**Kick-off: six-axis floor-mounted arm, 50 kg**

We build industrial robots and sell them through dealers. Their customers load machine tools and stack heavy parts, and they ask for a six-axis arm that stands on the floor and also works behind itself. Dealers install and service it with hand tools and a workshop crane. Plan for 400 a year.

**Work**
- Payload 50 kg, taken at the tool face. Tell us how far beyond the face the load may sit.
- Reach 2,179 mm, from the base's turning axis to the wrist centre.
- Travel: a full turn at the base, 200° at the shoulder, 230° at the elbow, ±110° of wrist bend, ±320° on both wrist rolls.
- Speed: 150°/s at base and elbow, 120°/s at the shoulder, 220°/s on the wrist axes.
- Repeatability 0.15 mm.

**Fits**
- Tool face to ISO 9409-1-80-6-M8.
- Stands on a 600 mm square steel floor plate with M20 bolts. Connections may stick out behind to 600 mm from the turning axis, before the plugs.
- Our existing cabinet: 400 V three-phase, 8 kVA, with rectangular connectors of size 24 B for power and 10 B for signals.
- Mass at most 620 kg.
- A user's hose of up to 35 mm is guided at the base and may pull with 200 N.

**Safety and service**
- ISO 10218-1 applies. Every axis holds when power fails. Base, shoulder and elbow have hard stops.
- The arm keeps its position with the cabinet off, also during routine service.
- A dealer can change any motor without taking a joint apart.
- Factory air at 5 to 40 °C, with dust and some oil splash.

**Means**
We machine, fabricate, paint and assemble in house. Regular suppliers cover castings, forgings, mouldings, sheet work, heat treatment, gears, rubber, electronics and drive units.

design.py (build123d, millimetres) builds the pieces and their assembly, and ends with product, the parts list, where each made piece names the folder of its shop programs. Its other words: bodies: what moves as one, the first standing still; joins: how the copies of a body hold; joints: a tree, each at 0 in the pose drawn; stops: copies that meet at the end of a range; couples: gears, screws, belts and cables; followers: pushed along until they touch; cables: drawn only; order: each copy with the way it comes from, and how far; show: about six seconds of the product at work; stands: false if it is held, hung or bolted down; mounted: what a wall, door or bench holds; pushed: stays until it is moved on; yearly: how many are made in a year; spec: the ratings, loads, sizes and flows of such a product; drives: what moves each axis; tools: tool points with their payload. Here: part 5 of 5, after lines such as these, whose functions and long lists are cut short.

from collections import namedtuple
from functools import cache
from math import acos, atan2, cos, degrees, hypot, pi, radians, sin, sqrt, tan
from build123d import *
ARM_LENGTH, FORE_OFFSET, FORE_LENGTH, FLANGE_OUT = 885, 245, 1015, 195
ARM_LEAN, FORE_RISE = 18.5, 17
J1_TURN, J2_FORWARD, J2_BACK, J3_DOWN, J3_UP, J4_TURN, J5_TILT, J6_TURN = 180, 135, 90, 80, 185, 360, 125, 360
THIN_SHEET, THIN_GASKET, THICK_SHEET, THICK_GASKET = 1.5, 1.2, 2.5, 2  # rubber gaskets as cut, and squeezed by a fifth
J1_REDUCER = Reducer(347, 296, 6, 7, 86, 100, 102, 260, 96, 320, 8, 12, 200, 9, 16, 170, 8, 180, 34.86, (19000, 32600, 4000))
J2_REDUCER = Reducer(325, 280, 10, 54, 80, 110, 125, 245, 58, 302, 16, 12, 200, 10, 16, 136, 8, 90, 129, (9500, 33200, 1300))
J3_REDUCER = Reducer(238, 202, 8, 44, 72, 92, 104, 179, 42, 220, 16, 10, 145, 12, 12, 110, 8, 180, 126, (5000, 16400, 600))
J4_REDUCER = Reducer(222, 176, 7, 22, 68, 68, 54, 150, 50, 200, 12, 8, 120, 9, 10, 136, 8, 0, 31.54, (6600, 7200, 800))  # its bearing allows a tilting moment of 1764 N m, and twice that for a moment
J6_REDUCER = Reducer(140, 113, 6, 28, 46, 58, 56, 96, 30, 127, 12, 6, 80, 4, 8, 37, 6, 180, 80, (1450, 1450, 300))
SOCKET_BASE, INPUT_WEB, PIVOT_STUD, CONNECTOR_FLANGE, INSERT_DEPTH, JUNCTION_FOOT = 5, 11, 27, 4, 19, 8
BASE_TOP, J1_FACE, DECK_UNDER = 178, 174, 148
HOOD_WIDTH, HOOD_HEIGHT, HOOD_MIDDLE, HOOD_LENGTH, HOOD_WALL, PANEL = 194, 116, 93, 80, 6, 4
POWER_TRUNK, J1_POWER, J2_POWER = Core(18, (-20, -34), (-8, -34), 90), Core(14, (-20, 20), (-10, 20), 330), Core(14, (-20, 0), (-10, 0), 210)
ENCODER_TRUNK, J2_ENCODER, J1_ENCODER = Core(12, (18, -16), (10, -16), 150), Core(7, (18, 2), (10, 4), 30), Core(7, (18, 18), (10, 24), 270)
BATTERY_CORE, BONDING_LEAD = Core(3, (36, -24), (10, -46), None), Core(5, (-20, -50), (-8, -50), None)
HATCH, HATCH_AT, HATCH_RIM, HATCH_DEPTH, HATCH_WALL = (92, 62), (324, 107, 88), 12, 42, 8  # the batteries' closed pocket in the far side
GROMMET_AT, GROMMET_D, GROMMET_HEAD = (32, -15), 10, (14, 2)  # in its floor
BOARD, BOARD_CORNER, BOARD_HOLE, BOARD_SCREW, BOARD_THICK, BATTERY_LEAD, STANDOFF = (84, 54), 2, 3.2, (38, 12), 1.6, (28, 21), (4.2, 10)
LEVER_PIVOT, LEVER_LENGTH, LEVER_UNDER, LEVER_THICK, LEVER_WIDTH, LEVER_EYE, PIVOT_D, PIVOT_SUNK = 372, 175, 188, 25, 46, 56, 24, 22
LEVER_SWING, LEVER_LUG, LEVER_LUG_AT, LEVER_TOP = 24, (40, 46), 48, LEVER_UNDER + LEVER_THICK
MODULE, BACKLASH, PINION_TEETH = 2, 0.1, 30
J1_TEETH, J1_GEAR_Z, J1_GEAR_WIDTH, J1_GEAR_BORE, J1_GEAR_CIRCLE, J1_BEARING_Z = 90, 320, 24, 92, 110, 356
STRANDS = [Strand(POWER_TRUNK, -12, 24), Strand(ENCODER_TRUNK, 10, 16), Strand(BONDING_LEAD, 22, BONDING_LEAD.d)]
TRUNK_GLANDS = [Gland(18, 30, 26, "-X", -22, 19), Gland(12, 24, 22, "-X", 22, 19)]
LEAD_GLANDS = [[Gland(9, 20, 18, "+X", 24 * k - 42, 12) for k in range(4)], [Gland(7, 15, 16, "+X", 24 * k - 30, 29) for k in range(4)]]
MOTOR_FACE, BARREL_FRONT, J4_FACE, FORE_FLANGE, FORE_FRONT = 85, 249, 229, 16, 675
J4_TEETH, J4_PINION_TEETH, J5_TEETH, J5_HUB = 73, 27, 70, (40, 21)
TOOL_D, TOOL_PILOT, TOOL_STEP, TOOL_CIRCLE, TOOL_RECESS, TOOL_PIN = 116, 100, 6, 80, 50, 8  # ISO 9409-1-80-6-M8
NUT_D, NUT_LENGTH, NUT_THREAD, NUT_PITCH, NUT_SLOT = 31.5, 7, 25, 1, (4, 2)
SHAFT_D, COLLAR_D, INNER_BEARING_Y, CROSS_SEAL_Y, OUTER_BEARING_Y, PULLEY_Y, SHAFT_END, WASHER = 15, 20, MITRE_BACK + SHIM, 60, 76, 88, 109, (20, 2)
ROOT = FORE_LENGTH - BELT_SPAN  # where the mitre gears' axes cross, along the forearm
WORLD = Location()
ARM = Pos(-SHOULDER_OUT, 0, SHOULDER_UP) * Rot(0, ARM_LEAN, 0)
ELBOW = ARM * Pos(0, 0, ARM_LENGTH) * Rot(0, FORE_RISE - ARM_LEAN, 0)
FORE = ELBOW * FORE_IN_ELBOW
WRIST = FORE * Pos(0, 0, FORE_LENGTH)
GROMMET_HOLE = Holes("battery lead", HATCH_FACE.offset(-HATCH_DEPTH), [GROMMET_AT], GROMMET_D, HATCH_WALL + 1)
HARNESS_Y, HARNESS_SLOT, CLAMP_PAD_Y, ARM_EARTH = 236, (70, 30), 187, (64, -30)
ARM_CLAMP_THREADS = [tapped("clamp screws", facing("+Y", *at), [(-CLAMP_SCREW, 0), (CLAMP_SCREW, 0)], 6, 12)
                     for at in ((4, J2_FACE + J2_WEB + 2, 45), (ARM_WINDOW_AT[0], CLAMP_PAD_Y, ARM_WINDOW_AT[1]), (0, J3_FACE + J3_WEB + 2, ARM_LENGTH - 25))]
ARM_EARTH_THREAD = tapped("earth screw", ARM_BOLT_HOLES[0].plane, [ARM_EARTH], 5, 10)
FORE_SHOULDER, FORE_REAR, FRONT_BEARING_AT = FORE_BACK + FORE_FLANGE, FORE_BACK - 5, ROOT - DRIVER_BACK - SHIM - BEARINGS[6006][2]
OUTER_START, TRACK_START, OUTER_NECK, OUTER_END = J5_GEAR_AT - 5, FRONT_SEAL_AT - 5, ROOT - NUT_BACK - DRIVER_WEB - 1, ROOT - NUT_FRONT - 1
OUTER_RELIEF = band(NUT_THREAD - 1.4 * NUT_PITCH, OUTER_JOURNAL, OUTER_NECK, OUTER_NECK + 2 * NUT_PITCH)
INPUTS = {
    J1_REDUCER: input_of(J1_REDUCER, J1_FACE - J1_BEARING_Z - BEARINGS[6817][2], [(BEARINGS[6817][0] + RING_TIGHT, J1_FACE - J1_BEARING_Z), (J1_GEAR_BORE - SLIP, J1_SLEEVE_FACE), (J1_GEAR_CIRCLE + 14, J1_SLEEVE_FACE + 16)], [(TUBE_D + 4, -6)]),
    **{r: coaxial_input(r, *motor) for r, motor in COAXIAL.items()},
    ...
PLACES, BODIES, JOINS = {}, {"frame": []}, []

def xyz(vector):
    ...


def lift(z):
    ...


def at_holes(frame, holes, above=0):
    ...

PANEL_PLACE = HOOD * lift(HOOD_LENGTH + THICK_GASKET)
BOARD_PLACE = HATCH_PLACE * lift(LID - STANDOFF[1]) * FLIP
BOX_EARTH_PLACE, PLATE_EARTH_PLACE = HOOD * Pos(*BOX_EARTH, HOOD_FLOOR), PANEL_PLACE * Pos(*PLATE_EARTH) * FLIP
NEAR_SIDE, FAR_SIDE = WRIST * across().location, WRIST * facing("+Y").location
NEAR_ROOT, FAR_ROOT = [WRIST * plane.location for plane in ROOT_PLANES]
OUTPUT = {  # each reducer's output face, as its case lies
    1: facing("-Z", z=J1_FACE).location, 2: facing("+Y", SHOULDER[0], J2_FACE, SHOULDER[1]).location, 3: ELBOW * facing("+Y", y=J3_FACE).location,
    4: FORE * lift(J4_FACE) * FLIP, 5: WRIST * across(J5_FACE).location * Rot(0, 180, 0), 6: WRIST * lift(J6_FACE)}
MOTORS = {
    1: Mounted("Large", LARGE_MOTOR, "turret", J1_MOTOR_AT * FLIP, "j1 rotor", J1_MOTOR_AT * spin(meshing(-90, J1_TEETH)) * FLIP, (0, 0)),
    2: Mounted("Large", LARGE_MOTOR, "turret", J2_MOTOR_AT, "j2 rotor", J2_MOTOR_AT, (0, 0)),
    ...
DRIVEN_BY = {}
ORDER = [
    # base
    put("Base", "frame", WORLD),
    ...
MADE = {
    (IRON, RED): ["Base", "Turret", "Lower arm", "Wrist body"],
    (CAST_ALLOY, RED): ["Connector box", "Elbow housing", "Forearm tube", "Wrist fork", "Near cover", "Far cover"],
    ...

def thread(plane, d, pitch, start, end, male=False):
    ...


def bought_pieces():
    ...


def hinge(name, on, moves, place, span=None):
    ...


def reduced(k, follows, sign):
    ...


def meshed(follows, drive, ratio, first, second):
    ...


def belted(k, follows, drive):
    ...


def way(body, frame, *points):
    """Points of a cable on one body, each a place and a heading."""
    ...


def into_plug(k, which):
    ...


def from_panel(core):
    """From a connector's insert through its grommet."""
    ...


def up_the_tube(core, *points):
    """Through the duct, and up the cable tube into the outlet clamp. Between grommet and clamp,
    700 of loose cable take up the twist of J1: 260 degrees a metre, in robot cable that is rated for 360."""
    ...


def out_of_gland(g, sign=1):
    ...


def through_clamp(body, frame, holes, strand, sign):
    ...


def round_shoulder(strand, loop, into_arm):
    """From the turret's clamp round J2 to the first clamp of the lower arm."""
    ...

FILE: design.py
def trunk(k, duct, rise, loop, into_arm, out_of_arm, elbow):
    """A trunk and its conduit: round J2, through the lower arm in three clamps, and over J3 to the front of the junction box, where the arm never sweeps."""
    strand, (_, middle, head) = STRANDS[k], ARM_CLAMP_THREADS
    x, gland = strand.at, out_of_gland(TRUNK_GLANDS[k], -1)
    run = (round_shoulder(strand, loop, into_arm) + way("arm", ARM, (x + 4, HARNESS_Y + 8, 92, 0, -0.05, 1), (x + 4, HARNESS_Y + 1, 142, 0, -0.1, 1), (x + 4, HARNESS_Y, 190, 0, 0, 1))
           + way("arm", ARM, (x + 40, HARNESS_Y - 8, 380, 0.27, -0.16, 1)) + through_clamp("arm", ARM, middle, strand, -1) + way("arm", ARM, (x + 31, HARNESS_Y - 12, 615, -0.4, 0.2, 1))
           + way("arm", ARM, (x, HARNESS_Y, ARM_LENGTH - 150, 0, 0, 1), (x, HARNESS_Y, ARM_LENGTH - 85, 0, 0, 1)) + through_clamp("arm", ARM, head, strand, -1)
           + way("arm", ARM, *out_of_arm) + way("elbow", ELBOW, *elbow) + gland[:1])
    return cable(strand.core.d, up_the_tube(strand.core, *duct), way("turret", WORLD, *rise), run, gland[1:]), cable(strand.d, run)


def bonding_lead(duct, rise, loop, into_arm, to_screw):
    """From the earth terminal of the power connector, beside the trunks, to a ring terminal under the arm's earth screw."""
    return cable(BONDING_LEAD.d, up_the_tube(BONDING_LEAD, *duct), way("turret", WORLD, *rise), round_shoulder(STRANDS[2], loop, into_arm), way("arm", ARM, *to_screw),
                 way("arm", at_holes(ARM, ARM_EARTH_THREAD)[0], (0, -7, 3, 0, 1, 0)))


def lead(core, k, which, duct, rise):
    """From the base to a plug of the J1 or the J2 motor."""
    return cable(core.d, up_the_tube(core, *duct), way("turret", WORLD, *rise), into_plug(k, which))


def branch(k, which, gland, *points):
    """From the junction box to a plug of one of the four elbow motors."""
    g = LEAD_GLANDS[which][gland]
    return cable(g.d, out_of_gland(g), way("elbow", ELBOW, *points), into_plug(k, which))


def earth_wire(place, *points):
    """From the earth terminal of the power connector to a ring terminal under a screw. The terminal is not drawn"""
    return cable(4, way("frame", PANEL_PLACE, *points), way("frame", place, (0, 7, 2, 0, -1, 0)))


def cable(d, *runs):
    return {"d": d, "finish": "black rubber", "through": [point for run in runs for point in run]}


# The cabinet holds the six drives, their breakers, the 24 V supply and the stop circuit, and is left out. The drives guard the motors by current
#   and thermistor. The stop button removes torque and lets the brakes close.
# Rails: 400 V three-phase from each drive, rated and peak: 21 and 46 A to J1 and J2, on the 70 A contacts; 10 and 28 A to J3, on the 40 A contacts;
#   3 and 9 A to each wrist motor, on nine 16 A contacts; 24 V, 4 A for the six brakes, on nine more; 5 V, 0.6 A for the six encoders;
#   3.4 V, 0.2 mA from the battery board while the cabinet is off.
# Power connector: J1 and J2 each by 4 x 4 mm2 with a brake pair (14 mm); J3 to J6 by the power trunk (18 mm), the junction box and 9 mm leads.
# Earth: the M8 screw on the base takes the floor's earth wire. Two wires bond the connector box and its plate to the power connector's earth,
#   the four long screws bond the plate to the base, and each lead has an earth core to its motor's case, which bonds the turret and the elbow.
#   The lower arm hangs between two reducers, so it has a flexible 6 mm2 bonding lead of its own. No cable goes beyond the elbow.
# Conduits: from the turret's clamp to the junction box, each trunk lies in a slit corrugated PA12 conduit (24 and 16 mm), which guards both loops and the arm's slots.
# Encoder connector: encoder, thermistor and battery pairs of J1 and J2 by 7 mm leads; of J3 to J6 by the encoder trunk (12 mm) and 7 mm leads.
# The harness is wired and tested on the bench. It is drawn in from the elbow, with the connectors' modules (34 x 15) first: they pass the arm's slots
#   and the tube
INSERT_BACK = PANEL + THIN_GASKET - INSERT_DEPTH
CABLES = [
    *trunk(0, [(36, 17, 74, -1, 0, 0.6)], [(1, 47, 458, 0, 1, 0.7), (-11, 106, 469, -0.4, 1, -0.3), (-61, 148, 429, -1, 0, -0.9), (-127, 138, 334, -1, 0.1, -0.9)],
           [(-286, 203, 269, -0.5, 1, -0.1), (-288, 346, 370, 0.2, 0.2, 1)], [(3, 298, -69, -0.2, -0.9, 1)],
           [(-34, 289, 965, -0.4, 1, 0.5)], [(-130, 386, 154, -1, 0.2, 0.7), (-238, 383, 189, -1, -0.4, 0.1), (-329, 204, 186, 0.4, -1, -0.1)]),
    *trunk(1, [(61, -9, 70, -0.9, 0, 0.1)], [(-22, 37, 449, -0.3, 1, 0.5), (-51, 129, 415, -0.6, 0.8, -1), (-97, 144, 337, -0.8, 0, -1)],
           [(-266, 215, 267, -0.5, 1, 0.2), (-246, 348, 372, 0.1, 0.2, 1)], [(26, 293, -57, -0.2, -0.9, 1)],
           [(10, 272, 936, 0, 1, 0.6)], [(-87, 363, 152, -1, -0.2, 0.6), (-196, 320, 190, -1, -0.6, 0.2), (-296, 187, 220, 0.3, -1, 0.1)]),
    bonding_lead([(300, 45, 79, -1, 0, 0), (46, 0, 80, -1, 0, 0.4)], [(18, 6, 453, 0.6, 1, 0.6), (6, 114, 420, -0.5, 1, -0.5), (-84, 154, 336, -0.8, 0, -1)],
                 [(-226, 216, 261, -0.2, 1, 0), (-225, 361, 370, 0, 0.3, 1)], [(36, 298, -50, 0, -1, 0.7)], [(41, 238, 77, 1, -0.4, 0.3), (61, 229, 70, 0.8, -0.4, -1)]),
    lead(J1_POWER, 1, 0, [(171, -31, 66, -1, 0, -0.1)], [(57, -22, 463, 0.9, -0.4, 0.4), (136, -76, 467, 0.9, -0.7, 0.2)]),
    lead(J1_ENCODER, 1, 1, [(46, -26, 98, -1, 0.1, 0.2)], [(56, -26, 506, 0.6, -0.3, 0.9), (103, -67, 583, 0.6, -0.7, 1), (115, -80, 601, 0.7, -0.8, 1)]),
    lead(J2_POWER, 2, 0, [(68, -23, 58, -0.9, 0, 0.2)], [(-72, -29, 467, -0.9, -0.4, 0.1), (-129, -38, 442, -0.9, 0.3, -1), (-226, -24, 379, -1, -0.7, -0.3)]),
    lead(J2_ENCODER, 2, 1, [(114, 5, 99, -1, 0, 0)], [(-31, -10, 463, -1, -0.4, 0.7), (-71, -38, 476, -1, -0.8, -0.1), (-162, -102, 451, -1, -0.7, -0.3), (-232, -151, 430, -0.9, -0.7, -0.2)]),
    branch(3, 0, 0, (-34, 106, 186, 0.7, -1, 0), (-9, 32, 165, 0.3, -1, -0.4)),
    branch(3, 1, 0, (-79, 131, 177, 0.6, -1, 0.2), (-46, 27, 170, 0.3, -1, -0.1), (-30, -49, 149, 0, -1, -0.6), (-36, -97, 109, 0.1, -1, -0.8)),
    branch(4, 0, 1, (-52, 101, 190, 1, -1, 0.1), (46, 9, 187, 1, -0.9, -0.1), (109, -99, 182, -0.4, -0.9, 0)),
    branch(4, 1, 1, (-49, 146, 203, 0.8, 0, 0.1), (28, 128, 211, 1, -0.8, 0), (64, 59, 208, 0.3, -1, -0.1), (89, -40, 207, 0.2, -1, 0.1)),
    branch(5, 0, 2, (-44, 135, 229, 0.8, 0.1, 0.4), (79, 147, 270, 1, -0.1, -0.4), (109, 128, 204, -0.5, -0.3, -1)),
    branch(5, 1, 2, (-32, 148, 227, 1, 0, 0.1), (27, 146, 233, 1, -0.1, 0.1)),
    branch(6, 0, 3, (-61, 135, 265, 0.5, 0.1, 0.9), (-36, 119, 337, 0.3, -0.8, 1)),
    branch(6, 1, 3, (-54, 145, 276, 0.9, -0.1, 1), (-22, 122, 333, 0.5, -0.9, 1), (-8, 74, 348, 0.1, -1, -0.2), (3, 24, 333, 0.5, -1, -0.4)),
    earth_wire(BOX_EARTH_PLACE, (-38, 46, INSERT_BACK, 0, 0, -1)),
    earth_wire(PLATE_EARTH_PLACE, (-24, 46, INSERT_BACK, 0, 0, -1), (0, 40, -40, 1, -0.3, 0), (24, 36, -20, 0.3, 0.1, 1)),
    cable(BATTERY_CORE.d, from_panel(BATTERY_CORE), way("frame", WORLD, (370, 42, 103, -1, 0, 0)),
          way("frame", GROMMET_HOLE.plane.location, (*GROMMET_AT, -HATCH_WALL - 1, 0, 0, 1), (*GROMMET_AT, GROMMET_HEAD[1], 0, 0, 1),
              (18, -15, 16, -1, 0, 0), (-16, -15, 13, -1, 0, 0), (-34, 3, 11, 0, 1, 0), (-16, 21, 11, 1, 0, 0), (10, 21, 11, 1, 0, 0), (28, 3, 12, 0, -1, 0.1)),
          way("frame", BOARD_PLACE, (*BATTERY_LEAD, BOARD_THICK + 7, 0, 0, -1))),
]


PLANNED_THREADS = {"Outer shaft": {"threads": [thread(Plane.XY, NUT_THREAD, NUT_PITCH, OUTER_END, OUTER_RELIEF[-1][1], True)]},
                   "Gear nut": {"threads": [thread(Plane.XY, NUT_THREAD, NUT_PITCH, 0, NUT_LENGTH)]}}
J3_DRAWN, PAYLOAD, TOOL_POINT = FORE_RISE - ARM_LEAN, 50, xyz((WRIST * lift(FLANGE_OUT)).position)
RATINGS = [(1960, 4900, 170), (3136, 7840, 138), (1440, 4000, 170), (215, 630, 250), (230, 612, 250), (140, 395, 300)]  # rated and peak N m, degrees a second
product = {
    "name": "Six-axis industrial arm, 50 kg",
    "yearly": 400,
    "pieces": {name: {"folder": name.lower().replace(" ", "_"), "material": material, "finish": finish, **PLANNED_THREADS.get(name, {})} for (material, finish), names in MADE.items() for name in names} | bought_pieces(),
    "bodies": BODIES,
    "joins": JOINS,
    "joints": [
        hinge("J1", "frame", "turret", lift(J1_FACE + J1_REDUCER.length / 2), [-J1_TURN, J1_TURN]),
        hinge("J2", "turret", "arm", OUTPUT[2] * lift(-J2_REDUCER.length / 2), [-J2_FORWARD - ARM_LEAN, J2_BACK - ARM_LEAN]),
        hinge("J3", "arm", "elbow", OUTPUT[3] * lift(-J3_REDUCER.length / 2), [-J3_DOWN - J3_DRAWN, J3_UP - J3_DRAWN]),
        hinge("J4", "elbow", "forearm", FORE * lift(J4_FACE + J4_REDUCER.length / 2), [-J4_TURN, J4_TURN]),
        hinge("J5", "forearm", "wrist", FAR_SIDE, [-J5_TILT, J5_TILT]),
        hinge("J6", "wrist", "flange", OUTPUT[6] * lift(-J6_REDUCER.length / 2), [-J6_TURN, J6_TURN]),
        hinge("stop lever", "frame", "stop lever", Pos(LEVER_PIVOT, 0, LEVER_UNDER), [-LEVER_SWING, LEVER_SWING]),
        hinge("j1 gear", "turret", "j1 gear", lift(J1_BEARING_Z)),
        *[hinge(m.rotor_body, m.body, m.rotor_body, m.rotor) for k, m in MOTORS.items() if k < 6],
        hinge("j4 gear", "elbow", "j4 gear", FORE * lift(J4_FACE + J4_REDUCER.length / 2)),
        hinge("j5 shaft", "forearm", "j5 shaft", FORE * lift(FRONT_BEARING_AT)),
        hinge("j5 cross", "forearm", "j5 cross", NEAR_ROOT * lift(OUTER_BEARING_Y)),
        hinge("j5 input", "forearm", "j5 input", NEAR_SIDE * lift(OUTER_BEARING_Y)),
        hinge("j6 shaft", "forearm", "j6 shaft", FORE * lift(ROOT - INNER_BEARING_Y)),
        hinge("j6 cross", "forearm", "j6 cross", FAR_ROOT * lift(OUTER_BEARING_Y)),
        hinge("j6 transfer", "wrist", "j6 transfer", FAR_SIDE * lift(OUTER_BEARING_Y)),
        hinge("j6 input", "wrist", "j6 input", OUTPUT[6] * lift(-J6_REDUCER.length / 2)),
    ],
    # The controller ends the six ranges. J1 meets its lever, and J2 and J3 their buffers, two to three degrees later; J4, J5 and J6 have none.
    "stops": [{"joint": "stop lever", "at": side * LEVER_SWING, "between": ["Stop lever-1", "Base-1"]} for side in (-1, 1)],
    "followers": [{"joint": "stop lever", "between": ["Stop lever-1", "Stop pin-1"], "pushed": True}],
    # Each ratio is that of one axis moving alone. In fact J4 also turns the J5 and J6 rotors, and J5 the J6 rotor, which the controller allows for
    "couples": [
        reduced(1, "j1 gear", -1), meshed("j1 rotor", "j1 gear", J1_TEETH / PINION_TEETH, "J1 pinion", "J1 centre gear"),
        reduced(2, "j2 rotor", 1),
        reduced(3, "j3 rotor", -1),
        reduced(4, "j4 gear", -1), meshed("j4 rotor", "j4 gear", -J4_TEETH / J4_PINION_TEETH, "J4 pinion", "J4 gear"),
        reduced(5, "j5 input", -1), belted(5, "j5 cross", "j5 input"), meshed("j5 shaft", "j5 cross", 1, "Hollow mitre gear", "Large mitre gear"),
        meshed("j5 rotor", "j5 shaft", -J5_TEETH / PINION_TEETH, "J5 pinion", "J5 gear"),
        reduced(6, "j6 input", -1), meshed("j6 transfer", "j6 input", -1, "Small mitre gear", "Small mitre gear"), belted(6, "j6 cross", "j6 transfer"),
        meshed("j6 shaft", "j6 cross", 1, "Small mitre gear", "Small mitre gear"),
    ],
    "drives": [{"joint": f"J{k}", "by": DRIVEN_BY[k], "rated": rated, "peak": peak, "speed": speed, "brake": True, **({"with": "J4"} if k > 4 else {})}
               for k, (rated, peak, speed) in enumerate(RATINGS, 1)],
    "tools": [{"on": "Tool flange-1", "at": TOOL_POINT, "payload_kg": PAYLOAD}],
    "cables": CABLES,
    "order": ORDER,
    "show": [
        {"move": {"J1": -50, "J2": -40, "J3": -5, "J5": -60}, "seconds": 1.2},
        {"move": {"J2": -62, "J3": -12, "J5": -33}, "seconds": 0.7},
        {"move": {"J2": -25, "J3": 5, "J5": -85}, "seconds": 0.8},
        {"move": {"J1": 60, "J4": 180, "J5": 70, "J6": 200}, "seconds": 1.6},
        {"move": {"J2": -55, "J3": -15, "J5": 37, "J6": 180}, "seconds": 0.8},
        {"move": {"J1": 0, "J2": 0, "J3": 0, "J4": 0, "J5": 0, "J6": 0}, "seconds": 1.5},
    ],
    "stands": False,
    "mounted": ["Base-1"],
    "spec": {"grams": 550000, "volts": 400, "watts": 8000, "mates": [["Tool flange-1", f"PCD {TOOL_CIRCLE}"]],
             "loads": [{"on": "Tool flange-1", "newtons": round(9.81 * PAYLOAD), "way": [0, 0, -1], "at": TOOL_POINT}]},
}
